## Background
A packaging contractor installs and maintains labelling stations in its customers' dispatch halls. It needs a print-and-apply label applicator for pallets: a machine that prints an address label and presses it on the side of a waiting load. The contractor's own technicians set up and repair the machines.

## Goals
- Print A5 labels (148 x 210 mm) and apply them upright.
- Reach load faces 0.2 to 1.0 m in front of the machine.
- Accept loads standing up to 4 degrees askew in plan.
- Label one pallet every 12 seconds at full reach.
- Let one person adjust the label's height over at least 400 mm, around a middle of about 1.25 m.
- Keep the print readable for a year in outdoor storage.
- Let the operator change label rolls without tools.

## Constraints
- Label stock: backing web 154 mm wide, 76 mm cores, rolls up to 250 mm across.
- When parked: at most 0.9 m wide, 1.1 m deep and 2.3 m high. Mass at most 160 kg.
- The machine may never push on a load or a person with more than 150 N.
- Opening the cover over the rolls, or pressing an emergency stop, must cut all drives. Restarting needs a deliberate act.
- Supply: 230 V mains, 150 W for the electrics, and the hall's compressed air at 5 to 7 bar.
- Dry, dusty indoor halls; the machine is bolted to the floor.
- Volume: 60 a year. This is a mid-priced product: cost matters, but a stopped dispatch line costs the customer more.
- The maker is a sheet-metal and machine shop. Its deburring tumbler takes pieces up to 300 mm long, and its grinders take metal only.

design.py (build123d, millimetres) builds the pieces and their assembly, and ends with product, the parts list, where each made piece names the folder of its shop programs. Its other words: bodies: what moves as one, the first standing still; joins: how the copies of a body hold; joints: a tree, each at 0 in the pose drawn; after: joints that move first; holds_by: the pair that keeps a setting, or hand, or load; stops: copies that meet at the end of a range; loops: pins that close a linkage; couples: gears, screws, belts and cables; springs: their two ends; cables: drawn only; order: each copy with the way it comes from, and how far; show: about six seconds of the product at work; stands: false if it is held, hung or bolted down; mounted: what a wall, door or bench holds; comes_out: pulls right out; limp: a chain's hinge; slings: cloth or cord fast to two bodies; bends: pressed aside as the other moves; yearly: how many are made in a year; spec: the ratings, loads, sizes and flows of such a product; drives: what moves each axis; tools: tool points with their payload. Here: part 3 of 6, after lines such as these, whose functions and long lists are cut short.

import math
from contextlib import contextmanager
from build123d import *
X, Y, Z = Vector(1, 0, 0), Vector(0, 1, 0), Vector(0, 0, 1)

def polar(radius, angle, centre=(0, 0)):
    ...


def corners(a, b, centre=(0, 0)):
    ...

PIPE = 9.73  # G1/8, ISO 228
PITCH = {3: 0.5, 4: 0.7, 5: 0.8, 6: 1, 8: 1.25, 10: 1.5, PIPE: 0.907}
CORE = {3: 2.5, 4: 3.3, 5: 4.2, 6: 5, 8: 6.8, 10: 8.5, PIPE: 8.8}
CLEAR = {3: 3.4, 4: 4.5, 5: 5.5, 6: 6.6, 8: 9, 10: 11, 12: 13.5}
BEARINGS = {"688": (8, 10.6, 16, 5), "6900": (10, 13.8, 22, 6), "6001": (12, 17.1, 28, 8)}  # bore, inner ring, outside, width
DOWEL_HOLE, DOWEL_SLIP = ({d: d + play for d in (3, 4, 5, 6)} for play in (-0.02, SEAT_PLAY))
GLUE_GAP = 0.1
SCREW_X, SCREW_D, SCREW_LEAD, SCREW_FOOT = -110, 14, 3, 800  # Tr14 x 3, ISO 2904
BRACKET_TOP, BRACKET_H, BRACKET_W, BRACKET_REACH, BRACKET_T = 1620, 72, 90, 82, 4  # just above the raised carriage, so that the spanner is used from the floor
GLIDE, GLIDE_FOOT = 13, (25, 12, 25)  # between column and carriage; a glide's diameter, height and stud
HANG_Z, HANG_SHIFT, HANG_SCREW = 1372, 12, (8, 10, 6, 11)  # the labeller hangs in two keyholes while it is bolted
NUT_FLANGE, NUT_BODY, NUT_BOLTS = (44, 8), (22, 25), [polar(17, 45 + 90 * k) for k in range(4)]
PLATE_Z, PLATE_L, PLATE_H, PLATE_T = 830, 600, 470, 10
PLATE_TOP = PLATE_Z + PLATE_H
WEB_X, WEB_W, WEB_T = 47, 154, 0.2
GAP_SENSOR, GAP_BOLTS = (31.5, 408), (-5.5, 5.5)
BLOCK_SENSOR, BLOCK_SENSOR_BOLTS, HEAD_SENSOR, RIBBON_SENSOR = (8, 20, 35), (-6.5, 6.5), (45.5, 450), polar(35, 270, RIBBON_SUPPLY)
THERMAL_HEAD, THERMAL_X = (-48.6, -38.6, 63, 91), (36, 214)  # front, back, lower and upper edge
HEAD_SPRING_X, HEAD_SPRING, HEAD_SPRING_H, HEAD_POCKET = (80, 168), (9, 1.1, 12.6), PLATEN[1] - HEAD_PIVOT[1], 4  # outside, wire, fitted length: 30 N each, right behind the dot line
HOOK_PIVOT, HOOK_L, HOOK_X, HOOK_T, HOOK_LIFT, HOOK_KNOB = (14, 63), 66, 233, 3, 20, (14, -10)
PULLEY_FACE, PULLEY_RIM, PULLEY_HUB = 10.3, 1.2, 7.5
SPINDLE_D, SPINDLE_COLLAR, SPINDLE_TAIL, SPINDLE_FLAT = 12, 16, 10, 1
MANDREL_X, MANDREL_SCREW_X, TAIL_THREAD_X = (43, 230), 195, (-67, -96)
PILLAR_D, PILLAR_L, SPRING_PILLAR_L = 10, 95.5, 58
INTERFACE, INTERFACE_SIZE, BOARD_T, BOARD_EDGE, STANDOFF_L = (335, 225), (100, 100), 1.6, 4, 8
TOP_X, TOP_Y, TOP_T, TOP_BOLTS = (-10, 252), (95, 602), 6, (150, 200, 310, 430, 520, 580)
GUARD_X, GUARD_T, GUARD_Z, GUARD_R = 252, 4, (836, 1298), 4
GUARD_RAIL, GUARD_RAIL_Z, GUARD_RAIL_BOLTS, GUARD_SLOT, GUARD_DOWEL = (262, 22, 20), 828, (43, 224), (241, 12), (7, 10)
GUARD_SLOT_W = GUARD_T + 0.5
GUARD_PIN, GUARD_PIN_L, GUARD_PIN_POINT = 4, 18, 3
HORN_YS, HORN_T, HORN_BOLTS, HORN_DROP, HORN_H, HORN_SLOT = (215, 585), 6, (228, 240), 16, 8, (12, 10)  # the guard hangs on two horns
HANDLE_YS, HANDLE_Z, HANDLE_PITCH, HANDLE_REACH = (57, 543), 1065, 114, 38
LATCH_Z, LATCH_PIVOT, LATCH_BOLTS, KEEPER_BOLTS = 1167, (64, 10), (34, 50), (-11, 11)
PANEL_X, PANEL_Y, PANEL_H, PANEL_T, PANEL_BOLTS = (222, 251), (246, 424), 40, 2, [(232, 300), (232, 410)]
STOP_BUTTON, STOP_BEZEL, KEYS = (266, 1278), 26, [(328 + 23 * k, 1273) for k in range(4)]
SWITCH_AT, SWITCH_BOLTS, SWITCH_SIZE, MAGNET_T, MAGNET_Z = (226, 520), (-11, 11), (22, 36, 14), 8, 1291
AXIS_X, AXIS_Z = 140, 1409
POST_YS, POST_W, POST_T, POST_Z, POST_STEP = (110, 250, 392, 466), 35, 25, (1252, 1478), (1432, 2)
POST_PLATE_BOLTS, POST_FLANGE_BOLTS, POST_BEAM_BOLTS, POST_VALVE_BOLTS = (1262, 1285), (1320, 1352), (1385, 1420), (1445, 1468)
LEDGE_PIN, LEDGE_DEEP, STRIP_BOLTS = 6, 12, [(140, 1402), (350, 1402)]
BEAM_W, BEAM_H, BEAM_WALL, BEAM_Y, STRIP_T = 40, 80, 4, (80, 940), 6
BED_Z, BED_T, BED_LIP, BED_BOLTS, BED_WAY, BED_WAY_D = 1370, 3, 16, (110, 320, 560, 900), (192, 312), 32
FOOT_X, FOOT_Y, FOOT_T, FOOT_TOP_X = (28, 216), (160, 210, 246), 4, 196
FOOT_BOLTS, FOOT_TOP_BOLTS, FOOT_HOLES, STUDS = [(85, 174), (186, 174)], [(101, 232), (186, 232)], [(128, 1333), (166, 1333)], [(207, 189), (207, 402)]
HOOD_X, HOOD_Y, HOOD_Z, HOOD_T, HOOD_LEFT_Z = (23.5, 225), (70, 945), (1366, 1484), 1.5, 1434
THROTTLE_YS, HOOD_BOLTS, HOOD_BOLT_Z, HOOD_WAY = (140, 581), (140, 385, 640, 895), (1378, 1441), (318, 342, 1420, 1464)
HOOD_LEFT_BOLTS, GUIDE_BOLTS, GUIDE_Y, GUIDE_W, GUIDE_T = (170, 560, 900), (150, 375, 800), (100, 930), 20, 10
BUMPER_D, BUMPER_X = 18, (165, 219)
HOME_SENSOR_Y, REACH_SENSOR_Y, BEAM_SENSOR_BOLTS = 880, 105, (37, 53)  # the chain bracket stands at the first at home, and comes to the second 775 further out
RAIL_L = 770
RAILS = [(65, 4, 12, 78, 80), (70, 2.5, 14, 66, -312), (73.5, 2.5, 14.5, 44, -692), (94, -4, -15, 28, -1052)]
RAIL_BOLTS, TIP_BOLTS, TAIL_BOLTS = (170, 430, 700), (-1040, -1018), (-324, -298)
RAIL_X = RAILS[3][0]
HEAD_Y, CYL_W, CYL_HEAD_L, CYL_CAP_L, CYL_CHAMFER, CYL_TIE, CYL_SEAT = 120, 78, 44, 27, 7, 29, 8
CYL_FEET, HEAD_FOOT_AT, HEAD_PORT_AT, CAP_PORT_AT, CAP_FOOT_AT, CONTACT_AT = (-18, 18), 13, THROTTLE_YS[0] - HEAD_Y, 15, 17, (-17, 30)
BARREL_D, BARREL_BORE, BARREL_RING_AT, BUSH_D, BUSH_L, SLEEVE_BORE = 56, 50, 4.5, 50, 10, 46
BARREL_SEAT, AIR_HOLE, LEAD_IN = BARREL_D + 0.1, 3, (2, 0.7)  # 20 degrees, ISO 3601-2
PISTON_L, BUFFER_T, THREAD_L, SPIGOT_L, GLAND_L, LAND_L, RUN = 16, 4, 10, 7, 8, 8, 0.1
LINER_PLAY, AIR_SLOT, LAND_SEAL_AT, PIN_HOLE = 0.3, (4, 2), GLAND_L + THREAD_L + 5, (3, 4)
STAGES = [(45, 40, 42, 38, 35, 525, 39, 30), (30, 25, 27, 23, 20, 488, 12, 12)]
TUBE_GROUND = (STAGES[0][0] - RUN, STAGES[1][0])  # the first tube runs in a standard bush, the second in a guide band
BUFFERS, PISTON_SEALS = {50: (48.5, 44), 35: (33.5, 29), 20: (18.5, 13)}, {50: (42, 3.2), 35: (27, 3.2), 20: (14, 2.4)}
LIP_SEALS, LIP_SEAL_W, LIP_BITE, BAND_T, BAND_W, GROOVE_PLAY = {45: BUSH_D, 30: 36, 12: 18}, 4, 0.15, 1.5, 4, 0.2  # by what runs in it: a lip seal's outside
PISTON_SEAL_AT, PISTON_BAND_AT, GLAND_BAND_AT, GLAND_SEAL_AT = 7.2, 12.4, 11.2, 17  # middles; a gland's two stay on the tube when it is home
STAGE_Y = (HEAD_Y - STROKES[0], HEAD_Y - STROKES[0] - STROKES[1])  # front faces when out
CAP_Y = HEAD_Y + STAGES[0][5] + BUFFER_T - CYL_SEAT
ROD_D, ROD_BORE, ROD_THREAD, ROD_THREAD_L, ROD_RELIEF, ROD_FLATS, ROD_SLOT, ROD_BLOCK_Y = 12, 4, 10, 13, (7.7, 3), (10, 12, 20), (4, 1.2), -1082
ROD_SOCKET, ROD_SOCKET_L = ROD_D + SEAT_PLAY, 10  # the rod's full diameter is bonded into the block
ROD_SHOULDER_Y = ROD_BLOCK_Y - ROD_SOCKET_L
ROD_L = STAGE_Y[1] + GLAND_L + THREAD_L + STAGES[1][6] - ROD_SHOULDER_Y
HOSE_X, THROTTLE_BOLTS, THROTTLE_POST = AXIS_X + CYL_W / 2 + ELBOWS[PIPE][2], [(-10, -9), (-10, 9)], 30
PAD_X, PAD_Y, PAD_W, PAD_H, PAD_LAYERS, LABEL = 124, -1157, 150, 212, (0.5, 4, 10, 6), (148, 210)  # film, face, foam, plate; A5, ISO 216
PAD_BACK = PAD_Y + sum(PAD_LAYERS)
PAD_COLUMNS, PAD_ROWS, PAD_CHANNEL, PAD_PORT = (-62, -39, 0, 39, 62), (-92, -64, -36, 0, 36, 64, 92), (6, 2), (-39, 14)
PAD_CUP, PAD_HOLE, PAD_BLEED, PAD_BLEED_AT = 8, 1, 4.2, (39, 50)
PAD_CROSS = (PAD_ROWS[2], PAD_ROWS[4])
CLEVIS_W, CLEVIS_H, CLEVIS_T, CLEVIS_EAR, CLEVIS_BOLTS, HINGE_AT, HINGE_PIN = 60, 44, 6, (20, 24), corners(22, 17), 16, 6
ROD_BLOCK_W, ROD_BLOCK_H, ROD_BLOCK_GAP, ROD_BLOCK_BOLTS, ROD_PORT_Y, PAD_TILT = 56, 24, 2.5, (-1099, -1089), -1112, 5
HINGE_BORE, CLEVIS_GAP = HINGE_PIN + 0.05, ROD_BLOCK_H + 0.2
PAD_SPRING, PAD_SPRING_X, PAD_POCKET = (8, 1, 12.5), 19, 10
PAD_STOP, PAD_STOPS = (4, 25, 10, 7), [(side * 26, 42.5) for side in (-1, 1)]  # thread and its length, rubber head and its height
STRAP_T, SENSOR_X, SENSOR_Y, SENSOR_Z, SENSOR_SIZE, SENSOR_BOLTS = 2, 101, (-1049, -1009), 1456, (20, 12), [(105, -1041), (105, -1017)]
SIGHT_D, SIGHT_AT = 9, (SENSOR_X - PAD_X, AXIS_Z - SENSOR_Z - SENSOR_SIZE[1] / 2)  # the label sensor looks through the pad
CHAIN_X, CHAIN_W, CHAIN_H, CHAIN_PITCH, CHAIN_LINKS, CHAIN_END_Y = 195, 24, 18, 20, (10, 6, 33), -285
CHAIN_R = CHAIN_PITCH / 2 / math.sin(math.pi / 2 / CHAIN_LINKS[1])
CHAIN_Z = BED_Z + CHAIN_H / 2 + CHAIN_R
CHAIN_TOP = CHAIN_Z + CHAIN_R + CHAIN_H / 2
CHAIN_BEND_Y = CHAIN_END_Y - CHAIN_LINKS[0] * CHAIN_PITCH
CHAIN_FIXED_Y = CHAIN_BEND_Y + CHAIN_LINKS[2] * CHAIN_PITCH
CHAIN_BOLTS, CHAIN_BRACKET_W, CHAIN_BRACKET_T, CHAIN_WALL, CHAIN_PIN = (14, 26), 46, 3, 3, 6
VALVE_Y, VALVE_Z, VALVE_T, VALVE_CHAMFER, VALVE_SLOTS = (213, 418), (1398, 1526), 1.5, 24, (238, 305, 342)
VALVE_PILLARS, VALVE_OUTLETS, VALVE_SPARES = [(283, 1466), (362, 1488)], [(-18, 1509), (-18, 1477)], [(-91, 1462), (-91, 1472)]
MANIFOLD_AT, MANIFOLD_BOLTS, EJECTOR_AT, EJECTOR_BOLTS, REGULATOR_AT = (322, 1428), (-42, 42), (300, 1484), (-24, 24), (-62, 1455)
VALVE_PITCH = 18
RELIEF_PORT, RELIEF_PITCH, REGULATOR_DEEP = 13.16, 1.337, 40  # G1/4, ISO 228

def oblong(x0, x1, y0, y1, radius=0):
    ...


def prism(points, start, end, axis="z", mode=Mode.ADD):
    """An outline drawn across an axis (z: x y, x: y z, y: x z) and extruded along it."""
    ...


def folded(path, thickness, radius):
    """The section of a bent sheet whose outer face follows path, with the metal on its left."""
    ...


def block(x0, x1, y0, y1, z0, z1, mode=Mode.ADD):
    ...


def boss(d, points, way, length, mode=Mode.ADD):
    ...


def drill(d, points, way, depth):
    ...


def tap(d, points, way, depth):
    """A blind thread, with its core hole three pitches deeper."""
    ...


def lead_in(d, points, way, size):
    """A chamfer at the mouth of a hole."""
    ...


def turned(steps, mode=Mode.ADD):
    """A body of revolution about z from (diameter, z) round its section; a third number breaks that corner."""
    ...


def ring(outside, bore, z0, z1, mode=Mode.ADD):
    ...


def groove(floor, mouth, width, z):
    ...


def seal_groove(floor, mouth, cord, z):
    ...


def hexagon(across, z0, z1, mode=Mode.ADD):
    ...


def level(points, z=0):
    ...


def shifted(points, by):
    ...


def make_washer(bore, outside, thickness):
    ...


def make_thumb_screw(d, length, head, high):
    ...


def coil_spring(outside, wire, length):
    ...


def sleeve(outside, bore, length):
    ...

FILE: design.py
# ---- Guard and buttons, in the product's directions

def make_guard():
    t, rail_top, horn_top = GUARD_T, GUARD_RAIL_Z + GUARD_RAIL[2], PLATE_TOP - HORN_DROP + 0.1
    with BuildPart() as guard:
        prism(folded([(0.5, -t), (GUARD_X, -t), (GUARD_X, PLATE_L + t), (0.5, PLATE_L + t)], t, GUARD_R), *GUARD_Z)
        block(GUARD_X - t, GUARD_X, PANEL_Y[0] - 2, PANEL_Y[1] + 2, PLATE_TOP - PANEL_H - 2, PLATE_TOP, Mode.SUBTRACT)
        for y, way in ((-t, Y), (PLATE_L + t, -Y)):
            block(GUARD_SLOT[0] - 3, GUARD_X, y, y + 14 * way.Y, GUARD_Z[0], rail_top + 0.5, Mode.SUBTRACT)
            drill(5, [(x, y, rail_top - GUARD_SLOT[1] / 2) for x in GUARD_RAIL_BOLTS], way, t)
            drill(CLEAR[3], [(x, y, LATCH_Z) for x in LATCH_BOLTS], way, t)
        drill(CLEAR[6], [(GUARD_X, y, HANDLE_Z + side * HANDLE_PITCH / 2) for y in HANDLE_YS for side in (-1, 1)], -X, t)
        drill(CLEAR[3], [(GUARD_X, SWITCH_AT[1] + y, MAGNET_Z) for y in SWITCH_BOLTS], -X, t)
        for y in HORN_YS:
            prism(oblong(y - HORN_SLOT[0] / 2, y + HORN_SLOT[0] / 2, horn_top - HORN_SLOT[1], horn_top, 2), GUARD_X - t, GUARD_X, "x", Mode.SUBTRACT)
    return guard.part


def make_guard_horn():
    """It finds its slot in the guard before the pins find the rails, and carries the guard's weight. The top plate's underside is z = 0."""
    back, root, top, bottom = HORN_BOLTS[0] - 6, GUARD_X - GUARD_T - 2, -HORN_DROP, -HORN_DROP - HORN_H
    with BuildPart() as horn:
        prism([(back, 0), (back, bottom, 8), (GUARD_X + 1, bottom), (GUARD_X + 7, bottom + 3), (GUARD_X + 7, top - 3), (GUARD_X + 1, top), (root, top, 1), (root, 0)], -HORN_T / 2, HORN_T / 2, "y")
        tap(3, [(x, 0, 0) for x in HORN_BOLTS], -Z, 12)
    return horn.part


def make_guard_rail():
    (length, width, high), pins = GUARD_RAIL, [(0, side * GUARD_DOWEL[0], GUARD_DOWEL[1]) for side in (-1, 1)]
    with BuildPart() as rail:
        prism([(0, -width / 2), (length, -width / 2, 10), (length, width / 2, 10), (0, width / 2)], 0, high)
        prism(oblong(-5, GUARD_SLOT[0], -GUARD_SLOT_W / 2, GUARD_SLOT_W / 2, 2), high - GUARD_SLOT[1], high, mode=Mode.SUBTRACT)
        drill(4, [(x, -width / 2, high - GUARD_SLOT[1] / 2) for x in GUARD_RAIL_BOLTS], Y, width)
        drill(CLEAR[GUARD_PIN], pins, X, 10)
        lead_in(CLEAR[GUARD_PIN], pins, X, 1.25)
    return rail.part


def make_bow_handle():
    half = HANDLE_PITCH / 2
    with BuildPart() as handle:
        with BuildLine() as bow:
            ThreePointArc((-half, 0, 21), (0, 0, HANDLE_REACH - 8), (half, 0, 21))
        with BuildSketch(Plane(origin=bow.line @ 0, x_dir=Y, z_dir=bow.line % 0)):
            Ellipse(9, 7)
        sweep(path=bow.line)
        boss(20, [(-half, 0, 0), (half, 0, 0)], Z, 30)
        fillet(handle.faces().filter_by(Plane.XY).group_by(Axis.Z)[-1].edges().filter_by(GeomType.CIRCLE), 0.8)
        drill(6, [(-half, 0, 0), (half, 0, 0)], Z, 12)
    return handle.part


def make_latch_base():
    """z = 0 is the guard's face; x is the product's."""
    with BuildPart() as base:
        block(LATCH_BOLTS[0] - 6, LATCH_PIVOT[0] + 5, -6, 6, 0, 1.5)
        block(LATCH_PIVOT[0] - 4, LATCH_PIVOT[0] + 4, -5, 5, 1.5, LATCH_PIVOT[1] - GUARD_T)
        boss(8, [(LATCH_PIVOT[0], -5, LATCH_PIVOT[1] - GUARD_T)], Y, 10)
        drill(3.1, [(LATCH_PIVOT[0], -5, LATCH_PIVOT[1] - GUARD_T)], Y, 10)
        boss(7, [(x, 0, 0) for x in LATCH_BOLTS], Z, 6)
        drill(3, [(x, 0, 0) for x in LATCH_BOLTS], Z, 6)
    return base.part


def make_latch_lever():
    x, z = LATCH_PIVOT[0], LATCH_PIVOT[1] - GUARD_T
    with BuildPart() as lever:
        prism([(x - 8, z + 4.5), (x - 8, z + 3), (-PLATE_T, z + 3), (-PLATE_T, z - 2), (-PLATE_T - 1.5, z - 2), (-PLATE_T - 1.5, z + 4.5, 2)], -7.5, 7.5, "y")
        for y in (-7.5, 6.2):
            prism([(5, z + 3), (30, z - 3), (x + 4, z - 3, 2), (x + 4, z + 4.5, 3), (5, z + 4.5)], y, y + 1.3, "y")
        boss(3, [(x, -7.5, z)], Y, 15)
    return lever.part


def make_latch_keeper():
    with BuildPart() as keeper:
        block(-PLATE_T, -0.5, -15, 15, -GUARD_T, 2 - GUARD_T)
        block(-PLATE_T, -0.5, -7, 7, 2 - GUARD_T, LATCH_PIVOT[1] - GUARD_T + 3)
        drill(CLEAR[3], [(-PLATE_T / 2, y, -GUARD_T) for y in KEEPER_BOLTS], Z, 2)
    return keeper.part


def make_button_panel():
    """The top plate's underside is z = 0."""
    with BuildPart() as panel:
        prism(folded([(PANEL_X[1], -PANEL_H), (PANEL_X[1], 0), (PANEL_X[0], 0)], PANEL_T, PANEL_T), *PANEL_Y, "y")
        drill(16.2, [(PANEL_X[1], STOP_BUTTON[0], STOP_BUTTON[1] - PLATE_TOP)], -X, PANEL_T)
        drill(7.2, [(PANEL_X[1], y, z - PLATE_TOP) for y, z in KEYS], -X, PANEL_T)
        drill(CLEAR[4], level(PANEL_BOLTS), -Z, PANEL_T)
    return panel.part


def make_stop_button():
    with BuildPart() as button:
        turned([(0, -30), (16, -30), (16, 0), (14, 0), (14, 9), (30, 9), (30, 14), (26, 17), (14, 19), (0, 19.5)])
        prism(oblong(-STOP_BEZEL / 2, STOP_BEZEL / 2, -STOP_BEZEL / 2, STOP_BEZEL / 2, 2), 0, 6)
    return button.part


def make_panel_nut(thread, across):
    with BuildPart() as nut:
        hexagon(across, 0, 2.5)
        Hole(thread / 2)
    return nut.part


def make_push_button():
    with BuildPart() as button:
        turned([(0, -18), (7, -18), (7, 0), (11, 0), (11, 2), (8, 2), (8, 5, 1), (0, 5)])
    return button.part


def make_guard_switch():
    """Its face, along x, reads the magnet on the guard."""
    deep, wide, high = SWITCH_SIZE
    with BuildPart() as switch:
        block(-deep / 2, deep / 2, -wide / 2, wide / 2, -high, 0)
        drill(3.2, [(0, y, 0) for y in SWITCH_BOLTS], -Z, high)
    return switch.part


def make_guard_magnet():
    _, wide, high = SWITCH_SIZE
    with BuildPart() as magnet:
        block(-MAGNET_T, 0, -wide / 2, wide / 2, -high / 2, high / 2)
        drill(3, [(0, y, 0) for y in SWITCH_BOLTS], -X, MAGNET_T - 1)
    return magnet.part

# ======== Arm frame, in the product's directions

BEAM_X, BEAM_Z = POST_T + BEAM_W / 2, BED_Z + BEAM_H / 2
LEDGE_Z = BED_Z - BED_T - LEDGE_PIN / 2  # the arm rests on two pins while it is bolted
CYL_BOLTS = [(AXIS_X + x, y) for x in CYL_FEET for y in (HEAD_Y + HEAD_FOOT_AT, CAP_Y + CAP_FOOT_AT)]
CYL_PORTS = [(AXIS_X + CYL_W / 2, y, AXIS_Z) for y in (HEAD_Y + HEAD_PORT_AT, CAP_Y + CAP_PORT_AT)]


def make_arm_post():
    half = POST_W / 2
    with BuildPart() as post:
        block(0, POST_T, -half, half, *POST_Z)
        block(POST_T - POST_STEP[1], POST_T, -half, half, POST_STEP[0], POST_Z[1], Mode.SUBTRACT)  # room for the arm cover
        tap(6, [(0, 0, z) for z in POST_PLATE_BOLTS], X, 14)
        drill(CLEAR[8], [(0, 0, z) for z in POST_FLANGE_BOLTS], X, POST_T)
        tap(4, [(0, 0, z) for z in POST_VALVE_BOLTS], X, 9)
        drill(CLEAR[6], [(0, 0, z) for z in POST_BEAM_BOLTS], X, POST_T)
        drill(11, [(0, 0, z) for z in POST_BEAM_BOLTS], X, 7)
        tap(HANG_SCREW[2], [(0, 0, HANG_Z)], X, 13)
        drill(DOWEL_HOLE[LEDGE_PIN], [(POST_T, 0, LEDGE_Z)], -X, LEDGE_DEEP + 2)
    return post.part


def make_arm_beam():
    """About its own axis, along y."""
    wide, high, wall = BEAM_W / 2, BEAM_H / 2, BEAM_WALL
    with BuildPart() as beam:
        prism(oblong(-wide, wide, -high, high), *BEAM_Y, "y")
        prism(oblong(wall - wide, wide - wall, wall - high, high - wall), *BEAM_Y, "y", Mode.SUBTRACT)
        drill(CLEAR[6], [(-wide, y, z - BEAM_Z) for y in POST_YS for z in POST_BEAM_BOLTS], X, wall)
        drill(CLEAR[4], [(-wide, y, z - BEAM_Z) for y, z in STRIP_BOLTS], X, wall)
        drill(9, [(-wide, y, AXIS_Z - BEAM_Z) for y in RAIL_BOLTS], X, wall)  # the rail's screws go in here
        drill(CLEAR[4], [(wide, y, AXIS_Z - BEAM_Z) for y in RAIL_BOLTS], -X, wall)
        drill(4, [(-wide, y, HOOD_BOLT_Z[1] - BEAM_Z) for y in HOOD_LEFT_BOLTS], X, wall)
        drill(4, [(0, y, -high) for y in BED_BOLTS], Z, wall)
        drill(3, [(x - BEAM_X, y, high) for x in BEAM_SENSOR_BOLTS for y in (HOME_SENSOR_Y, REACH_SENSOR_Y)], -Z, wall)
    return beam.part


def make_nut_strip():
    """Lies inside the beam and takes the posts' screws; x is the product's y, and y its z."""
    with BuildPart() as strip:
        prism(oblong(POST_YS[0] - 15, POST_YS[-1] + 15, BED_Z + BEAM_WALL, POST_BEAM_BOLTS[1] + 10, 3), 0, STRIP_T)
        drill(6, [(y, z, 0) for y in POST_YS for z in POST_BEAM_BOLTS], Z, STRIP_T)
        drill(4, level(STRIP_BOLTS), Z, STRIP_T)
        drill(9, [(y, AXIS_Z, 0) for y in RAIL_BOLTS[:2]], Z, STRIP_T)
    return strip.part


def make_arm_bed():
    """Its upper face is z = 0."""
    edge = HOOD_X[1] - HOOD_T
    with BuildPart() as bed:
        prism(folded([(POST_T, -BED_T), (edge, -BED_T), (edge, BED_LIP)], BED_T, BED_T), *BEAM_Y, "y")
        drill(CLEAR[4], level([(BEAM_X, y) for y in BED_BOLTS] + FOOT_TOP_BOLTS), -Z, BED_T)
        drill(CLEAR[6], level(CYL_BOLTS), -Z, BED_T)
        drill(BED_WAY_D, level([BED_WAY]), -Z, BED_T)  # for the hoses
        drill(CLEAR[3], [(CHAIN_X, CHAIN_FIXED_Y - y, 0) for y in CHAIN_BOLTS], -Z, BED_T)
        drill(3, level(shifted(THROTTLE_BOLTS, (HOSE_X, THROTTLE_YS[1]))), -Z, BED_T)
        drill(3, [(edge, y, HOOD_BOLT_Z[0] - BED_Z) for y in HOOD_BOLTS], -X, BED_T)
    return bed.part


def make_arm_foot():
    """It stands on z = 0."""
    base, t = PLATE_TOP + TOP_T, FOOT_T
    high = BED_Z - BED_T - base
    with BuildPart() as foot:
        prism(folded([(FOOT_Y[0], 0), (FOOT_Y[1], 0), (FOOT_Y[1], high - t), (FOOT_Y[2], high - t)], t, t), *FOOT_X, "x")
        prism([(FOOT_X[1] + 1, 16), (FOOT_X[1], 16), (FOOT_TOP_X, high - 3 * t), (FOOT_TOP_X, high), (FOOT_X[1] + 1, high)], FOOT_Y[1] - t, FOOT_Y[2], "y", Mode.SUBTRACT)
        drill(CLEAR[6], level(FOOT_BOLTS + STUDS[:1]), Z, t)
        drill(4, level(FOOT_TOP_BOLTS, high), -Z, t)
        drill(18, [(x, FOOT_Y[1], z - base) for x, z in FOOT_HOLES], -Y, t)  # hose ways
    return foot.part


def make_arm_cover():
    (x0, x1), (y0, y1), (z0, z1), t = HOOD_X, HOOD_Y, HOOD_Z, HOOD_T
    with BuildPart() as cover:
        prism(folded([(x1, z0), (x1, z1), (x0, z1), (x0, HOOD_LEFT_Z)], t, t), y0, y1 - 2 * t - 0.5, "y")
        prism(folded([(y1, z0), (y1, z1), (y0, z1)], t, t), x0 + 2 * t + 0.5, x1 - 2 * t - 0.5, "x")
        drill(12, [(x1, y, AXIS_Z) for y in THROTTLE_YS], -X, t)  # a screwdriver reaches both needles
        drill(CLEAR[3], [(x1, y, HOOD_BOLT_Z[0]) for y in HOOD_BOLTS], -X, t)
        drill(CLEAR[4], [(x0, y, HOOD_BOLT_Z[1]) for y in HOOD_LEFT_BOLTS], X, t)
        prism(oblong(*HOOD_WAY, 8), x0, x0 + t, "x", Mode.SUBTRACT)  # open below, so that the cover lifts off the sensors' leads
        drill(CLEAR[4], [(CHAIN_X, y, z1) for y in GUIDE_BOLTS], -Z, t)
    return cover.part


def make_chain_guide():
    """Keeps the chain's upper run down."""
    with BuildPart() as guide:
        block(-GUIDE_W / 2, GUIDE_W / 2, *GUIDE_Y, -GUIDE_T, 0)
        drill(4, [(0, y, 0) for y in GUIDE_BOLTS], -Z, GUIDE_T)
    return guide.part


def make_edge_bumper():
    """Its slit grips the arm cover's front edge."""
    with BuildPart() as bumper:
        Cylinder(BUMPER_D / 2, BUMPER_X[1] - BUMPER_X[0], align=(Align.CENTER, Align.CENTER, Align.MIN))
        block(0, BUMPER_D, -4 - HOOD_T + 0.1, -4 - 0.1, 0, BUMPER_X[1], Mode.SUBTRACT)
    return bumper.part


def make_inductive_sensor():
    with BuildPart() as sensor:
        block(BEAM_SENSOR_BOLTS[0] - 8, RAIL_X - 5, -9, 9, 0, 10)
        drill(3.2, [(x, 0, 0) for x in BEAM_SENSOR_BOLTS], Z, 10)
    return sensor.part


def make_rail_member(k):
    """One of the four nested members; its front end is y = 0 and the arm's axis z = 0."""
    back, thick, reach, high, _ = RAILS[k]
    half, lip = high / 2, (5.9, 2.5, 2, 2)[k]
    with BuildPart() as member:
        prism([(back, -half, 2), (back + reach, -half), (back + reach, lip - half), (back + thick, lip - half), (back + thick, half - lip), (back + reach, half - lip), (back + reach, half), (back, half, 2)], 0, RAIL_L, "y")
        if k in (1, 2):  # the caged balls that the next member runs on; their grooves, which hold it sideways, are drawn flat
            d = half - lip - RAILS[k + 1][3] / 2
            with Locations(*[(back + reach - 4, 25 + 24 * i, side * (half - lip - d / 2 + 0.2)) for i in range(16) for side in (-1, 1)]):
                Sphere(d / 2 + 0.1, rotation=(0, 90, 0))
        if k == 0:
            drill(4, [(back, y - RAILS[0][4], 0) for y in RAIL_BOLTS], X, thick)
        if k == 3:
            drill(4, [(back, y - RAILS[3][4], 0) for y in TIP_BOLTS + TAIL_BOLTS], -X, -thick)
            drill(15, [(back, 76, 0)], -X, -thick)
    return member.part


def chain_link(pitches, floor):
    """From its bores along x to its pins, with y toward the inside of the bend."""
    length, high, wide, leaf = pitches * CHAIN_PITCH, CHAIN_H / 2, CHAIN_W / 2, CHAIN_WALL / 2 - 0.05
    with BuildPart() as part:
        with BuildSketch(), Locations((length / 2, 0)):
            SlotCenterToCenter(length, CHAIN_H)
        extrude(amount=wide, both=True)
        block(-high, length + high, floor - high, high - 2, CHAIN_WALL - wide, wide - CHAIN_WALL, Mode.SUBTRACT)
        drill(CHAIN_H + 2.4, [(0, 0, leaf - wide)], Z, CHAIN_W - 2 * leaf)
        drill(CHAIN_H + 2.4, [(length, 0, CHAIN_WALL - wide)], Z, CHAIN_W - 2 * CHAIN_WALL)
        for side in (-1, 1):
            drill(CHAIN_H + 2.4, [(length, 0, side * wide)], -side * Z, CHAIN_WALL - leaf)
            boss(CHAIN_PIN, [(length, 0, side * wide)], -side * Z, CHAIN_WALL - leaf)
        drill(CHAIN_PIN + 0.1, [(0, 0, -wide)], Z, CHAIN_W)
    return part.part


def make_chain_link():
    return chain_link(1, 2)


def make_chain_end():
    with BuildPart() as end:
        add(chain_link(2, 3.5))
        drill(3, [(x, -CHAIN_H / 2, 0) for x in CHAIN_BOLTS], Y, 3.5)
    return end.part


def chain_pin(k, drawn_in=0):
    """Where the chain's pin k lies (y, z) when the arm is drawn in so far."""
    bend, centre = CHAIN_LINKS[1], (CHAIN_BEND_Y + drawn_in / 2, CHAIN_Z)
    past = k - CHAIN_LINKS[2] + drawn_in / 2 / CHAIN_PITCH
    y, z = polar(CHAIN_R, -90 - 180 * min(max(past, 0), bend) / bend, centre)
    return y + CHAIN_PITCH * max(-past, past - bend, 0), z


def make_chain_bracket():
    """The arm's axis is z = 0, the chain's end y = 0."""
    t = CHAIN_BRACKET_T
    top = CHAIN_TOP - AXIS_Z + t
    with BuildPart() as bracket:
        prism(folded([(CHAIN_X + CHAIN_W / 2, top), (RAIL_X, top), (RAIL_X, -ROD_BLOCK_H / 2)], t, t), -CHAIN_BRACKET_W, 0, "y")
        drill(CLEAR[4], [(RAIL_X, y - CHAIN_END_Y, 0) for y in TAIL_BOLTS], X, t)
        drill(CLEAR[3], [(CHAIN_X, -y, top) for y in CHAIN_BOLTS], -Z, t)
    return bracket.part


def make_sensor_bracket():
    """Ties the rod block to the rail, and carries the label sensor; the arm's axis is z = 0."""
    top, half = SENSOR_Z - AXIS_Z, ROD_BLOCK_H / 2
    with BuildPart() as bracket:
        prism(folded([(SENSOR_BOLTS[0][0] + 8, top), (RAIL_X, top), (RAIL_X, -half)], STRAP_T, STRAP_T), *SENSOR_Y, "y")
        prism(oblong(ROD_BLOCK_BOLTS[0] - 5, SENSOR_Y[1], -half, half), RAIL_X, RAIL_X + STRAP_T, "x")
        drill(CLEAR[4], [(RAIL_X, y, 0) for y in TIP_BOLTS + ROD_BLOCK_BOLTS], X, STRAP_T)
        drill(CLEAR[3], level(SENSOR_BOLTS, top), -Z, STRAP_T)
    return bracket.part


def make_label_sensor():
    wide, half, middle = SENSOR_SIZE[0] / 2, (SENSOR_Y[1] - SENSOR_Y[0]) / 2, sum(SENSOR_Y) / 2
    with BuildPart() as sensor:
        prism(oblong(-wide, wide, -half, half, 2), 0, SENSOR_SIZE[1])
        drill(3.2, level(shifted(SENSOR_BOLTS, (-SENSOR_X, -middle))), Z, SENSOR_SIZE[1])
        drill(7, [(0, -half, SENSOR_SIZE[1] / 2)], Y, 1)  # lens
    return sensor.part


# ======== Telescopic cylinder; z of each piece points to the rear, and y down

def cylinder_end(length, port_at, foot_at):
    half, cut = CYL_W / 2, CYL_CHAMFER
    with BuildPart() as end:
        block(-half, half, -half, half, 0, length)
        chamfer(end.edges().filter_by(Axis.Z), cut)
        drill(CLEAR[6], level(corners(CYL_TIE, CYL_TIE)), Z, length)
        drill(PIPE, [(half, 0, port_at)], -X, 7.5)
        drill(CORE[PIPE], [(half, 0, port_at)], -X, 10)
        drill(5.5, [(half, 0, port_at)], -X, half - 10)
        tap(6, [(x, half, foot_at) for x in CYL_FEET], -Y, 9)
    return end.part


def make_cylinder_head():
    with BuildPart() as head:
        add(cylinder_end(CYL_HEAD_L, HEAD_PORT_AT, HEAD_FOOT_AT))
        drill(STAGES[0][0] + 1.5, [(0, 0, 0)], Z, CYL_HEAD_L)
        drill(BUSH_D, [(0, 0, 0)], Z, BUSH_L + LIP_SEAL_W + 0.5)
        lead_in(BUSH_D, [(0, 0, 0)], Z, 1)
        drill(BARREL_SEAT, [(0, 0, CYL_HEAD_L)], -Z, CYL_SEAT)
        lead_in(BARREL_SEAT, [(0, 0, CYL_HEAD_L)], -Z, 1)
        drill(5, [(CYL_W / 2, *CONTACT_AT)], -X, 6)  # the contact switch reads the air before the throttle
        drill(CORE[5], [(CYL_W / 2, *CONTACT_AT)], -X, CYL_W / 2)
    return head.part


def make_cylinder_cap():
    with BuildPart() as cap:
        add(cylinder_end(CYL_CAP_L, CAP_PORT_AT, CAP_FOOT_AT))
        drill(BARREL_SEAT, [(0, 0, 0)], Z, CYL_SEAT)
        lead_in(BARREL_SEAT, [(0, 0, 0)], Z, 1)
        drill(30, [(0, 0, 0)], Z, CYL_CAP_L - 6)
    return cap.part


BARREL_Y = (HEAD_Y + CYL_HEAD_L - CYL_SEAT, CAP_Y + CYL_SEAT)
BARREL_L, SLEEVE_L = BARREL_Y[1] - BARREL_Y[0], STAGE_Y[0] + STAGES[0][5] - PISTON_L - BARREL_Y[0]


def cylinder_tube(outside, bore, start, end):
    """Both mouths lead a seal in."""
    long, mouth = LEAD_IN[0], bore + 2 * LEAD_IN[1]
    turned([(mouth, start), (outside, start), (outside, end), (mouth, end), (bore, end - long), (bore, start + long)])


def make_barrel():
    """Its ends butt on the floors of head and cap, and an O-ring seals it in each."""
    with BuildPart() as barrel:
        cylinder_tube(BARREL_D, BARREL_BORE, 0, BARREL_L)
        for z in (BARREL_RING_AT, BARREL_L - BARREL_RING_AT):
            seal_groove(BARREL_D - 3, BARREL_D, 2, z)
    return barrel.part


def buffer(bore):
    """One lies at each end of each stage's stroke, and takes its 0.4 J in 1 mm."""
    return make_washer(*BUFFERS[bore][::-1], BUFFER_T)


def make_first_buffer():
    return buffer(BARREL_BORE)


def make_second_buffer():
    return buffer(STAGES[0][4])


def make_rod_buffer():
    return buffer(STAGES[1][4])


def air_slot(z):
    block(-BARREL_D, BARREL_D, -AIR_SLOT[0] / 2, AIR_SLOT[0] / 2, z - AIR_SLOT[1], z, Mode.SUBTRACT)


def make_stop_sleeve():
    """Ends the first stage's stroke while enough of it is still guided; the slot lets return air past the buffer."""
    with BuildPart() as part:
        add(sleeve(BARREL_BORE - 0.3, SLEEVE_BORE, SLEEVE_L))
        air_slot(SLEEVE_L)
    return part.part


def make_head_bush():
    """Wrapped bush, ISO 3547."""
    with BuildPart() as bush:
        ring(BUSH_D, STAGES[0][0], 0, BUSH_L)
    return bush.part


def stage_tube(k):
    """Return air enters by the cross holes in front of the piston."""
    _, bore, thread, _, _, length, _, _ = STAGES[k]
    outside, start, end, deep = TUBE_GROUND[k], GLAND_L, length - PISTON_L, THREAD_L + 0.5
    with BuildPart() as tube:
        turned([(thread, start), (outside, start, 0.5), (outside, end), (thread, end), (thread, end - deep), (thread + 0.1, end - deep), (thread + 0.1, end - deep - 2), (bore, end - deep - 2),
                (bore, start + deep + 2, 0.5), (thread + 0.1, start + deep + 2), (thread + 0.1, start + deep), (thread, start + deep)])
        drill(AIR_HOLE, [(-outside, 0, end - THREAD_L - 5)], X, 2 * outside)
    return tube.part


def stage_liner(k):
    """Return air runs forward between tube and liner, and by these cross holes to the next piston's front. That piston enters from the rear, so its seal never meets them."""
    _, _, _, outside, bore, length, spigot, _ = STAGES[k]
    start = GLAND_L + THREAD_L
    with BuildPart() as liner:
        cylinder_tube(outside, bore, start + LAND_L + LINER_PLAY, length - PISTON_L - THREAD_L - LINER_PLAY)
        drill(AIR_HOLE, [(-outside, 0, start + spigot + 2)], X, 2 * outside)
    return liner.part


def in_tube(bore):
    """What goes into the bore of a drawn tube; a seal closes the gap."""
    return 0.99 * bore - RUN


def pin_holes(radius, z, way):
    """For a pin spanner."""
    drill(PIN_HOLE[0], [(side * radius, 0, z) for side in (-1, 1)], way, PIN_HOLE[1])


def stage_gland(k):
    """A ring behind its thread seals it in the tube; the slot lets return air at the piston that lies against it."""
    outside, bore, thread, _, liner, _, spigot, runs = STAGES[k]
    end, step = GLAND_L + THREAD_L, GLAND_SEAL_AT + LIP_SEAL_W + 1
    with BuildPart() as gland:
        turned([(runs + 0.5, 0, 0.5), (outside - 0.2, 0, 0.8), (outside - 0.2, GLAND_L), (thread, GLAND_L), (thread, end, 0.7), (in_tube(bore), end), (in_tube(bore), end + LAND_L, 0.4),
                (in_tube(liner), end + LAND_L), (in_tube(liner), end + spigot, 0.4), (runs + 1.5, end + spigot), (runs + 1.5, step), (runs + 0.5, step)])
        ring(thread + 1, thread - 1.4, GLAND_L, GLAND_L + 2, Mode.SUBTRACT)
        groove(runs + 2 * BAND_T + RUN, runs, BAND_W + GROOVE_PLAY, GLAND_BAND_AT)
        groove(LIP_SEALS[runs], runs, LIP_SEAL_W + 2 * GROOVE_PLAY, GLAND_SEAL_AT)
        seal_groove(bore - 3, bore, 2, LAND_SEAL_AT)
        air_slot(end + spigot)
        pin_holes((outside + runs) / 4, 0, Z)
    return gland.part


def piston_head(bore):
    """The outside of a piston from z = 0: the neck for its buffer, then the lands."""
    neck = BUFFERS[bore][1] - GLUE_GAP
    return [(neck, 0), (neck, BUFFER_T), (in_tube(bore), BUFFER_T), (in_tube(bore), PISTON_L, 0.5)]


def piston_grooves(bore):
    floor, width = PISTON_SEALS[bore]
    groove(floor, bore, width + GROOVE_PLAY, PISTON_SEAL_AT)
    groove(bore - 2 * BAND_T - RUN, bore, BAND_W + GROOVE_PLAY, PISTON_BAND_AT)


def stage_piston(k, bore, passage):
    """Its front shoulder is z = 0."""
    _, _, thread, _, liner, _, _, _ = STAGES[k]
    tip = -THREAD_L - SPIGOT_L
    with BuildPart() as piston:
        turned([(passage, tip), (in_tube(liner), tip, 0.5), (in_tube(liner), -THREAD_L), (thread, -THREAD_L, 0.7), (thread, 0), *piston_head(bore), (passage, PISTON_L)])
        ring(thread + 1, thread - 1.4, -2, 0, Mode.SUBTRACT)
        piston_grooves(bore)
        seal_groove(liner - 3, liner, 2, tip + SPIGOT_L / 2)
        pin_holes(liner / 2, PISTON_L, -Z)
    return piston.part


def make_first_tube():
    return stage_tube(0)


def make_second_tube():
    return stage_tube(1)


def make_first_liner():
    return stage_liner(0)


def make_second_liner():
    return stage_liner(1)


def make_first_gland():
    return stage_gland(0)


def make_second_gland():
    return stage_gland(1)


def make_first_piston():
    return stage_piston(0, BARREL_BORE, STAGES[0][4] - 10)


def make_second_piston():
    """Solid, so that the rod's 3.2 bar never reaches the tubes' pistons."""
    return stage_piston(1, STAGES[0][4], 0)


def make_rod_piston():
    """The slot takes a blade key, and lets the air from the rod past the buffer."""
    bore = STAGES[1][4]
    with BuildPart() as piston:
        turned([(ROD_THREAD, 0), *piston_head(bore), (ROD_THREAD, PISTON_L)])
        piston_grooves(bore)
        block(-bore, bore, -ROD_SLOT[0] / 2, ROD_SLOT[0] / 2, PISTON_L - ROD_SLOT[1], PISTON_L, Mode.SUBTRACT)
    return piston.part


def make_piston_rod():
    """Hollow: its own air comes in at the pad's end."""
    (relief, wide), (across, *flats) = ROD_RELIEF, ROD_FLATS
    with BuildPart() as rod:
        turned([(ROD_BORE, -ROD_THREAD_L), (ROD_THREAD, -ROD_THREAD_L, 0.8), (ROD_THREAD, 0), (ROD_D, 0, 0.4), (ROD_D, ROD_L, 0.4), (ROD_THREAD, ROD_L), (ROD_THREAD, ROD_L + ROD_THREAD_L, 0.8), (ROD_BORE, ROD_L + ROD_THREAD_L)])
        for z in (-wide, ROD_L):
            ring(ROD_THREAD + 1, relief, z, z + wide, Mode.SUBTRACT)
        for side in (-1, 1):  # spanner flats, which stay outside the gland
            block(side * across / 2, side * ROD_D, -ROD_D, ROD_D, *flats, Mode.SUBTRACT)
    return rod.part


# ======== Pad; z points to the rear, and y down

def make_rod_block():
    """The hinge pin is its y axis. Air for the rod comes in at its side. The socket keeps the rail's bending off the rod's thread."""
    front, back, half = CLEVIS_T + ROD_BLOCK_GAP - HINGE_AT, ROD_BLOCK_Y - PAD_BACK - HINGE_AT, ROD_BLOCK_W / 2
    port = ROD_PORT_Y - PAD_BACK - HINGE_AT
    with BuildPart() as part:
        prism([(-half, front), (half, front), (half, back, 2), (-half, back)], -ROD_BLOCK_H / 2, ROD_BLOCK_H / 2, "y")
        drill(HINGE_BORE, [(0, -ROD_BLOCK_H / 2, 0)], Y, ROD_BLOCK_H)
        drill(PAD_SPRING[0] + 1, [(side * PAD_SPRING_X, 0, front) for side in (-1, 1)], Z, PAD_POCKET)
        drill(ROD_SOCKET, [(AXIS_X - PAD_X, 0, back)], -Z, ROD_SOCKET_L)
        lead_in(ROD_SOCKET, [(AXIS_X - PAD_X, 0, back)], -Z, 0.5)
        tap(ROD_THREAD, [(AXIS_X - PAD_X, 0, back - ROD_SOCKET_L)], -Z, ROD_THREAD_L + 3)
        drill(5, [(-half, 0, port)], X, 6)
        drill(CORE[5], [(-half, 0, port)], X, half + AXIS_X - PAD_X + 2)
        tap(4, [(-half, 0, y - PAD_BACK - HINGE_AT) for y in ROD_BLOCK_BOLTS], X, 10)
    return part.part


def make_pad_clevis():
    with BuildPart() as clevis:
        prism(oblong(-CLEVIS_W / 2, CLEVIS_W / 2, -CLEVIS_H / 2, CLEVIS_H / 2, 3), 0, CLEVIS_T)
        for side in (-1, 1):
            block(-CLEVIS_EAR[0] / 2, CLEVIS_EAR[0] / 2, side * CLEVIS_GAP / 2, side * CLEVIS_H / 2, CLEVIS_T, CLEVIS_EAR[1])
        drill(DOWEL_HOLE[HINGE_PIN], [(0, -CLEVIS_H / 2, HINGE_AT)], Y, CLEVIS_H)
        drill(CLEAR[4], level(CLEVIS_BOLTS), Z, CLEVIS_T)
    return clevis.part


def make_pad_spring():
    return coil_spring(*PAD_SPRING)


def make_pad_stop():
    """At home both heads meet the arm bed's front edge and square the pad to the peel edge"""
    return make_thumb_screw(*PAD_STOP)


def pad_layer(thickness, hole):
    with BuildPart() as layer:
        prism(oblong(-PAD_W / 2, PAD_W / 2, -PAD_H / 2, PAD_H / 2, 3), 0, thickness)
        drill(SIGHT_D, level([SIGHT_AT]), Z, thickness)
        if hole:
            drill(hole, [(x, y, 0) for x in PAD_COLUMNS for y in PAD_ROWS], Z, thickness)
    return layer.part


def make_pad_plate():
    """Channels in its front lead the vacuum to the holes in the foam. The bleed hole keeps it under 5 kPa, so that the label still slides when it covers all."""
    width, deep = PAD_CHANNEL
    with BuildPart() as plate:
        add(pad_layer(PAD_LAYERS[3], 0))
        with BuildSketch():
            with Locations(*[(x, 0) for x in PAD_COLUMNS]):
                SlotCenterToCenter(PAD_ROWS[-1] - PAD_ROWS[0], width, rotation=90)
            with Locations(*[(0, y) for y in PAD_CROSS]):
                Rectangle(PAD_COLUMNS[-1] - PAD_COLUMNS[0], width)
        extrude(amount=deep, mode=Mode.SUBTRACT)
        drill(5, level([PAD_PORT]), Z, PAD_LAYERS[3])
        drill(PAD_BLEED, level([PAD_BLEED_AT]), Z, PAD_LAYERS[3])
        drill(4, level(CLEVIS_BOLTS), Z, PAD_LAYERS[3])
        drill(PAD_STOP[0], level(PAD_STOPS), Z, PAD_LAYERS[3])
    return plate.part


def make_pad_foam():
    """Closed-cell, so that it keeps the vacuum."""
    return pad_layer(PAD_LAYERS[2], PAD_CUP)


def make_pad_face():
    """Its fine holes throttle the cups that the label has not yet covered."""
    return pad_layer(PAD_LAYERS[1], PAD_HOLE)


def make_pad_film():
    """The label slides on it. Its holes are suction cups"""
    return pad_layer(PAD_LAYERS[0], PAD_CUP)


def make_label():
    with BuildPart() as label:
        prism(oblong(-LABEL[0] / 2, LABEL[0] / 2, -LABEL[1] / 2, LABEL[1] / 2, 6), -WEB_T, 0)
    return label.part


# ======== Valve box, in the product's directions

VALVE_BACK = -PILLAR_L - VALVE_T  # the hood's inner face


def make_valve_chassis():
    (y0, y1), (z0, z1), t, cut = VALVE_Y, VALVE_Z, VALVE_T, VALVE_CHAMFER
    top, back = z1 - t - 0.3, VALVE_BACK + 0.3
    with BuildPart() as chassis:
        prism(folded([(back, y0), (0, y0), (0, y1), (back, y1)], t, t), z0, top)
        prism([(back, top - cut), (back + cut, top), (back, top)], y0, y1, "y", Mode.SUBTRACT)
        for y in VALVE_SLOTS:
            prism(oblong(y - 3, y + 3, z1 - 50, z1 - 14, 2.9) if y != VALVE_SLOTS[1] else oblong(y - 3, y + 3, z1 - 34, z1 - 14, 2.9), -t, 0, "x", Mode.SUBTRACT)
        drill(CLEAR[4], [(0, y, z) for y in POST_YS[1:3] for z in POST_VALVE_BOLTS], -X, t)
        drill(CLEAR[4], [(0, MANIFOLD_AT[0] + y, MANIFOLD_AT[1]) for y in MANIFOLD_BOLTS] + [(0, EJECTOR_AT[0] + y, EJECTOR_AT[1]) for y in EJECTOR_BOLTS], -X, t)
        drill(CLEAR[5], [(0, *p) for p in VALVE_PILLARS], -X, t)
        drill(14.3, [(x, y0, z) for x, z in VALVE_OUTLETS], Y, t)
        drill(CLEAR[4], [(x, y0, z) for x, z in VALVE_SPARES], Y, t)
        drill(CLEAR[4], [(REGULATOR_AT[0] + x, y1, REGULATOR_AT[1] + 16) for x in (-12, 12)], -Y, t)
        drill(14.3, [(REGULATOR_AT[0], y1, REGULATOR_AT[1])], -Y, t)  # air inlet
    return chassis.part


def make_valve_hood():
    (z0, z1), cut, back = VALVE_Z, VALVE_CHAMFER, VALVE_BACK - VALVE_T
    with BuildPart() as hood:
        prism(folded([(0, z1), (back + cut + 0.5, z1), (back, z1 - cut - 0.5), (back, z0)], VALVE_T, VALVE_T), *VALVE_Y, "y")
        drill(CLEAR[5], [(back, *p) for p in VALVE_PILLARS], X, VALVE_T)
    return hood.part


def make_valve_terminal():
    """Dump valve, and the valves of tubes, ejector, rod and air bar on one base; z points away from the wall."""
    with BuildPart() as terminal:
        block(-48, 48, -22, 22, 0, 18)
        with GridLocations(VALVE_PITCH, 1, 5, 1):
            block(-8.5, 8.5, -20, 20, 18, 44)
            block(-7.5, 7.5, -11, 11, 44, 70)
        drill(4, [(x, 0, 0) for x in MANIFOLD_BOLTS], Z, 8)
    return terminal.part


def make_ejector():
    with BuildPart() as ejector:
        block(-30, 30, -6, 6, 0, 32)
        boss(12, [(30, 0, 20)], X, 20)  # silencer
        drill(4, [(x, 0, 0) for x in EJECTOR_BOLTS], Z, 8)
    return ejector.part


def make_regulator():
    """z points away from the wall, and y up."""
    with BuildPart() as regulator:
        block(-20, 20, -14, 22, 0, REGULATOR_DEEP)
        boss(28, [(0, 22, 20)], Y, 20)
        boss(30, [(0, -14, 20)], -Y, 40)  # bowl
        boss(14, [(0, 0, 0)], -Z, 14)
        drill(8, [(0, 0, -14)], Z, 14)
        drill(RELIEF_PORT, [(0, 0, REGULATOR_DEEP)], -Z, 9)  # gauge port
        drill(4, [(x, 16, 0) for x in (-12, 12)], Z, 8)
    return regulator.part


def make_relief_valve():
    """Sits in the regulator's gauge port, and blows off into the valve box."""
    with BuildPart() as valve:
        turned([(0, -8), (RELIEF_PORT, -8), (RELIEF_PORT, 0), (16.8, 0), (16.8, 32, 1), (0, 32)])
        hexagon(17, 0, 6)
        drill(8, [(0, 0, -8)], Z, 20)
    return valve.part


def make_bulkhead():
    with BuildPart() as union:
        turned([(6, -18), (14, -18), (14, 0), (18, 0), (18, 5), (13, 5), (13, 10), (6, 10)])
    return union.part


# ======== The list of pieces

PIECES = {}
AL, AL_PROFILE, AL_SHEET, STEEL, SHEET_STEEL, STAINLESS, ACETAL = (
    "aluminium 6061-T6", "aluminium 6063-T6", "aluminium 5052-H32", "mild steel S235", "steel DC01", "stainless steel 304", "acetal (POM)")
BLACK, BLUE, BRIGHT, BRONZE, GREEN, WHITE, PAPER = "#1d2022 paint", "#2a74a0 anodised", "aluminium", "#76643a anodised", "#2f8c46 anodised", "#ece8e0 plastic", "#ebe8dc plastic"


def made(material, finish, *names, **more):
    for name in names:
        PIECES[name] = {"folder": name.lower().replace(" ", "_"), "material": material, "finish": finish, **more}


def bought(name, sold_as, material=None, finish=None, grams=None, **more):
    PIECES[name] = {"bought": sold_as, **({"material": material, "finish": finish, "grams": grams} if material else {}), **more}


def threads(d, points, way, depth, male=False, pitch=None):
    return [{"male": male, "d": d, "pitch": pitch or PITCH[d], "from": list(p), "to": list(Vector(p) + way * depth)} for p in points]


made(STEEL, "zinc steel", "Base plate", "Base gusset", "Column")
made(STEEL, BLACK, "Screw bracket", "Screw shelf", "Carriage cheek", "Carriage web", "Carriage flange", "Nut shelf", "Box arm plate", "Box arm tube", "Box hanger", "Arm bed", "Arm foot")
made(STEEL, "#35504e paint", "Box arm brace")
made(STEEL, "zinc steel", "Dancer arm", "Brake lever", "Nut strip", "Screw collar")
made(SHEET_STEEL, "#2b3032 paint", "Belt cover", "Cable strap", "Rear cover")
made(STAINLESS, "stainless steel", "Box shell", "Box rear panel", "Arm cover", "Valve chassis", "Valve hood", "Button panel", "Chain bracket", "Sensor bracket", "Head hook", "Clutch plate", "Ribbon vane")
made("stainless spring steel 301", "stainless steel", "Liner clip", "Core leaf", flexible=True)
made("stainless steel 303", "stainless steel", "Platen shaft", "Drive shaft", "Frame shaft", "Nip shaft", "Nip knob", "Head shaft", "Tie rod", "Head bar", "Piston rod")
made("stainless steel 420", "stainless steel", "Spindle shaft", "Dancer shaft", "Guide shaft", "Dancer pin")
made(AL, BLUE, "Main plate", "Top plate")
made(AL, BRIGHT, "Box spine", "Side bar", "Platen block", "Cross bar", "Peel bar", "Bearing flange", "Web collar", "Spindle housing", "Bearing spacer", "Short spacer", "Long spacer", "Ribbon mandrel", "Ribbon bar",
     "Clutch pulley", "Driver pulley", "Brake drum", "Head cheek", "Head carrier", "Hook spacer", "Cover pillar", "Spring pillar", "Arm post", "Cylinder head", "Cylinder cap", "Barrel", "Stop sleeve", "First liner", "Second liner", "Rod block", "Pad clevis", "Pad plate",
     "First gland", "Second gland", "First piston", "Second piston", "Web guide", "Brake pillar", "Guard horn")
made(AL, BRONZE, "First tube", "Second tube")
made(AL, GREEN, "Guide roller", "Dancer roller", "Air bar")
made(AL, BRIGHT, "Nip roller", folder="guide_roller")
made(AL, "#c8303c anodised", "Guard rail")
made(AL_PROFILE, "#1d2022 anodised", "Arm beam")
made(AL_SHEET, BRIGHT, "Card plate", "Roll flange", "Ribbon flange")
made(AL_SHEET, "#5d6468 anodised", "Rewind blade")
made(ACETAL, WHITE, "Label mandrel", "Rewind mandrel", "Roll clamp")
made("brass C360", "brass", "Rod piston")
made(ACETAL, "black plastic", "Chain guide")
made("PA12", "#3a6d90 paint", "Box bezel", "Box rear frame")
made("acrylic", "clear", "Guard")
made("rubber NBR", "#b05048 rubber", "Platen rubber", "Drive rubber")
made("rubber NBR", "black rubber", "First buffer", "Second buffer", "Rod buffer")  # 90 Shore A
made("rubber NR", "#b8ab6a rubber", "Pad face")
made("PET", "#e8e6dc plastic", "Pad film")
made("foam", "#2a2022 rubber", "Pad foam")
made("felt", "#d8d2c0 plastic", "Clutch felt")
made("spring steel", "steel", "Clutch spring", "Ribbon spring", "Head spring", "Hook spring", "Dancer spring", "Pad spring")
made("FR4", "green", "Controller board", "Interface board")

for k, size in enumerate(("First", "Second")):
    tube_thread, tube_l = STAGES[k][2], STAGES[k][5]
    PIECES[f"{size} tube"]["threads"] = threads(tube_thread, [(0, 0, GLAND_L), (0, 0, tube_l - PISTON_L - THREAD_L)], Z, THREAD_L, pitch=1)
    PIECES[f"{size} gland"]["threads"] = threads(tube_thread, [(0, 0, GLAND_L + 2)], Z, THREAD_L - 2, True, 1)
    PIECES[f"{size} piston"]["threads"] = threads(tube_thread, [(0, 0, -THREAD_L)], Z, THREAD_L - 2, True, 1)
for name in ("Spindle shaft", "Dancer shaft"):
    PIECES[name]["threads"] = threads(SPINDLE_TAIL, [(0, 0, TAIL_THREAD_X[1])], Z, TAIL_THREAD_X[0] - TAIL_THREAD_X[1], True)
PIECES["Piston rod"]["threads"] = threads(ROD_THREAD, [(0, 0, -ROD_THREAD_L), (0, 0, ROD_L + ROD_RELIEF[1])], Z, ROD_THREAD_L - ROD_RELIEF[1], True)
PIECES["Rod piston"]["threads"] = threads(ROD_THREAD, [(0, 0, 0)], Z, PISTON_L)
PIECES["Rod block"]["threads"] = threads(ROD_THREAD, [(AXIS_X - PAD_X, 0, ROD_SHOULDER_Y - PAD_BACK - HINGE_AT)], -Z, ROD_THREAD_L + 3)

LEAD_SCREW = "trapezoidal lead screw Tr14 x 3, 850 long with machined and cross-drilled end, and bronze flange nut"
bought("Lead screw", LEAD_SCREW, "steel C45", "blackened steel", 820,
       threads=threads(SCREW_D, [(0, 0, SCREW_FOOT - BRACKET_TOP)], Z, BRACKET_TOP - SCREW_FOOT - BRACKET_T - 1, True, SCREW_LEAD))
bought("Lead nut", LEAD_SCREW, "bronze", "bronze", 140, threads=threads(SCREW_D, [(0, 0, -NUT_FLANGE[1])], Z, NUT_FLANGE[1] + NUT_BODY[1], pitch=SCREW_LEAD))
bought("Thrust washer", "sintered bronze thrust washer 10.5 x 24 x 2", "bronze", "bronze", 5)

bought("Glide", "screw-in glide, PA6 sole 25 x 12 on a steel stud M8 x 25, 100 kg", "PA6", "black plastic", 14, threads=threads(8, [(0, 0, GLIDE_FOOT[1])], Z, GLIDE_FOOT[2], True))
bought("Rivet nut", "blind rivet nut M8, flat head, sheet 3-5.5, steel", "zinc steel", "zinc steel", 7, threads=threads(8, [(0, 0, -11)], -Z, 8))
for size in BEARINGS:
    bought(f"Bearing {size} inner", f"BEARING {size}")
    bought(f"Bearing {size} outer", f"BEARING {size}")
STEPPER = "NEMA stepper motor 23, 56 x 76, D shaft 8, 1.9 N m, 2.8 A"
bought("Motor", STEPPER, "laminated steel", "black paint", 1020)
bought("Motor shaft", STEPPER, "stainless steel 303", "ground steel", 20)
HUB_SCREW = PULLEY_FACE / 2 + PULLEY_RIM + PULLEY_HUB / 2
bought("Motor pulley", "toothed belt pulley 20-3M-09, bored 8, with one set screw", "aluminium 6061", BRIGHT, 10, threads=threads(4, [(0, 4, HUB_SCREW)], Y, 4))
bought("Roller pulley", "toothed belt pulley 60-3M-09, bored 10, with one set screw", "aluminium 6061", BRIGHT, 95, threads=threads(4, [(0, 5, -HUB_SCREW)], Y, 8))
bought("Timing belt", "timing belt round-tooth 3 mm, 9 wide, endless, 324 long, 108 teeth", "rubber", "black rubber", 7)
bought("Liner belt", "round drive belt 4 mm, welded endless, 370 long", "TPU", "green", 6)
bought("Ribbon belt", "round drive belt 4 mm, welded endless, 630 long", "TPU", "green", 10)
bought("Brake cord", "round polyurethane cord 4 mm with two crimped eyes M5", "TPU", "green", 6, flexible=True)
bought("Thermal head", "thermal print head 6 inch, 8 dots a mm, 24 V 80 W, with thermistor", "aluminium", BRIGHT, 150, threads=threads(4, [(THERMAL_HEAD[1], HEAD_SPRING_H, x) for x in HEAD_SPRING_X], -X, 7.5))
bought("Gap sensor", "label gap fork sensor 24 V", "aluminium", BRIGHT, 25, threads=threads(3, [(y, 0, 0) for y in GAP_BOLTS], Z, 8))
bought("Label sensor", "photoelectric sensor 24 V with background suppression, narrow beam", "ABS", "#2a8fc8 plastic", 15)
for name in ("Home sensor", "Reach sensor"):
    bought(name, "inductive proximity sensor 24 V, flat, range 10", "PBT", "black plastic", 15)
for name in ("Head sensor", "Ribbon sensor"):
    bought(name, "inductive proximity sensor 24 V, block 35 x 20 x 8 with brass inserts, range 4", "PBT", "black plastic", 10, threads=threads(3, [(0, y, 0) for y in BLOCK_SENSOR_BOLTS], Z, 8))
bought("Contact switch", "threshold pressure switch M5, 24 V, opens under 1.2 bar", "brass", "nickel", 16, threads=threads(5, [(0, 0, 0)], -Z, 4, True))
bought("Guard switch", "coded magnetic safety switch, two channels, range 5, ISO 14119", "PA6", "#7d8c8a plastic", 25)
bought("Guard magnet", "coded actuator for a magnetic safety switch, with brass inserts", "PA6", "#7d8c8a plastic", 12, threads=threads(3, [(0, y, 0) for y in SWITCH_BOLTS], -X, MAGNET_T - 1))
bought("Guard pin", "dowel pin 4 m6 x 18, hardened and ground, with a conical point", "steel", "ground steel", 2)
bought("Stop button", "latching stop button M16 with a red mushroom of 30, 2 NC", "PC", "#e8452c plastic", 22, threads=threads(16, [(0, 0, 0)], -Z, 9, True, 1))
bought("Stop button nut", "panel nut M16 x 1", "PA6", "black plastic", 1, threads=threads(16, [(0, 0, 0)], Z, 2.5, pitch=1))
bought("Reset button", "push button M16, blue, 1 NO", "PC", "#2a62c8 plastic", 10, threads=threads(16, [(0, 0, 0)], -Z, 9, True, 1))
bought("Reset button nut", "panel nut M16 x 1", "PA6", "black plastic", 1, threads=threads(16, [(0, 0, 0)], Z, 2.5, pitch=1))
bought("Push button", "miniature push button 7 mm, 1 NO", "PA6", "black plastic", 3, threads=threads(7, [(0, 0, 0)], -Z, 6, True, 0.75))
bought("Push button nut", "panel nut M7 x 0.75", "brass", "nickel", 1, threads=threads(7, [(0, 0, 0)], Z, 2.5, pitch=0.75))
bought("Roll screw", "knurled thumb screw M6 x 12, low, head 24 x 5", "stainless steel 303", "stainless steel", 20, threads=threads(6, [(0, 0, 0)], -Z, 12, True))
bought("Hook knob", "tapered knob 18 with an M3 stud", "PA6", "black plastic", 3, threads=threads(3, [(0, 0, 0)], -Z, HOOK_T, True))
bought("Pad stop", "stop screw M4 x 25 with a bonded rubber head 10 x 7, 70 Shore A", "zinc steel", "zinc steel", 4, threads=threads(PAD_STOP[0], [(0, 0, 0)], -Z, PAD_STOP[1], True))
bought("Edge bumper", "round push-on edge guard 18, cut 54 long", "TPU", "#2fbf8a plastic", 15)
bought("Head screw", "shoulder screw 5 x 20, M4", "steel", "black steel", 6, threads=threads(4, [(0, 0, -20)], -Z, 6, True))
bought("Hook screw", "shoulder screw 6 x 10, M5", "stainless steel 303", "stainless steel", 6, threads=threads(5, [(0, 0, -10)], -Z, 6, True))
bought("Hang screw", "socket screw M6 x 11 with a shoulder 8 across and 10 long, 12.9", "steel", "black steel", 11, threads=threads(HANG_SCREW[2], [(0, 0, -HANG_SCREW[1])], -Z, HANG_SCREW[3], True))
bought("Large washer", "large washer ISO 7093 M6", "stainless steel 304", "stainless steel", 3)
for name, length in (("Standoff", STANDOFF_L), ("Throttle post", THROTTLE_POST)):
    bought(name, f"hexagon standoff M3 x {length}, male and female", "brass", "nickel", length / 4, threads=threads(3, [(0, 0, 0)], -Z, 6, True) + threads(3, [(0, 0, length)], -Z, 6))
bought("Gland", "GLAND M16")
bought("Gland nut", "gland lock nut M16 x 1.5", "PA6", "black plastic", 2, threads=threads(16, [(0, 0, 0)], Z, 5, pitch=1.5))
bought("Grommet", "rubber grommet 20 x 15 x 1.5", "rubber", "black rubber", 2, flexible=True)
bought("Bed grommet", "rubber grommet 32 x 27 x 3", "rubber", "black rubber", 4, flexible=True)
bought("Clinch stud M5x10", "STUD M5x10", "stainless steel 420", "stainless steel", 2)  # the hardened kind (FH4), for stainless sheet
bought("Earth lug", "ring cable lug M5 with serrated lock washer", "copper", "tin", 2)
bought("Spring anchor", "grooved pin with neck 4 x 20", "steel", "steel", 2)
bought("Tube plug", "tube plug 25 x 2.5", "TPE", "black plastic", 3)
bought("Bow handle", "bow handle 114, with brass inserts M6", "PA6-GF30", "#222628 plastic", 55, threads=threads(6, [(side * HANDLE_PITCH / 2, 0, 0) for side in (-1, 1)], Z, 12))
LATCH = "adjustable draw latch 75 x 15 with keeper, stainless"
bought("Latch base", LATCH, "stainless steel 304", "stainless steel", 9, threads=threads(3, [(x, 0, 0) for x in LATCH_BOLTS], Z, 6))
bought("Latch lever", LATCH, "stainless steel 304", "stainless steel", 20)
bought("Latch keeper", "keeper for a draw latch", "steel", "black steel", 12)
RAIL = "telescopic ball rail, four members, 770 long, 1200 travel"
RAIL_NAMES = ["Rail fixed member", "Rail first member", "Rail second member", "Rail inner member"]
for name, grams in zip(RAIL_NAMES, (2350, 1450, 1020, 760)):
    bought(name, RAIL, "zinc steel", "#c9c4ac steel", grams)
PIECES[RAIL_NAMES[0]]["threads"] = threads(4, [(RAILS[0][0], y - RAILS[0][4], 0) for y in RAIL_BOLTS], X, RAILS[0][1])
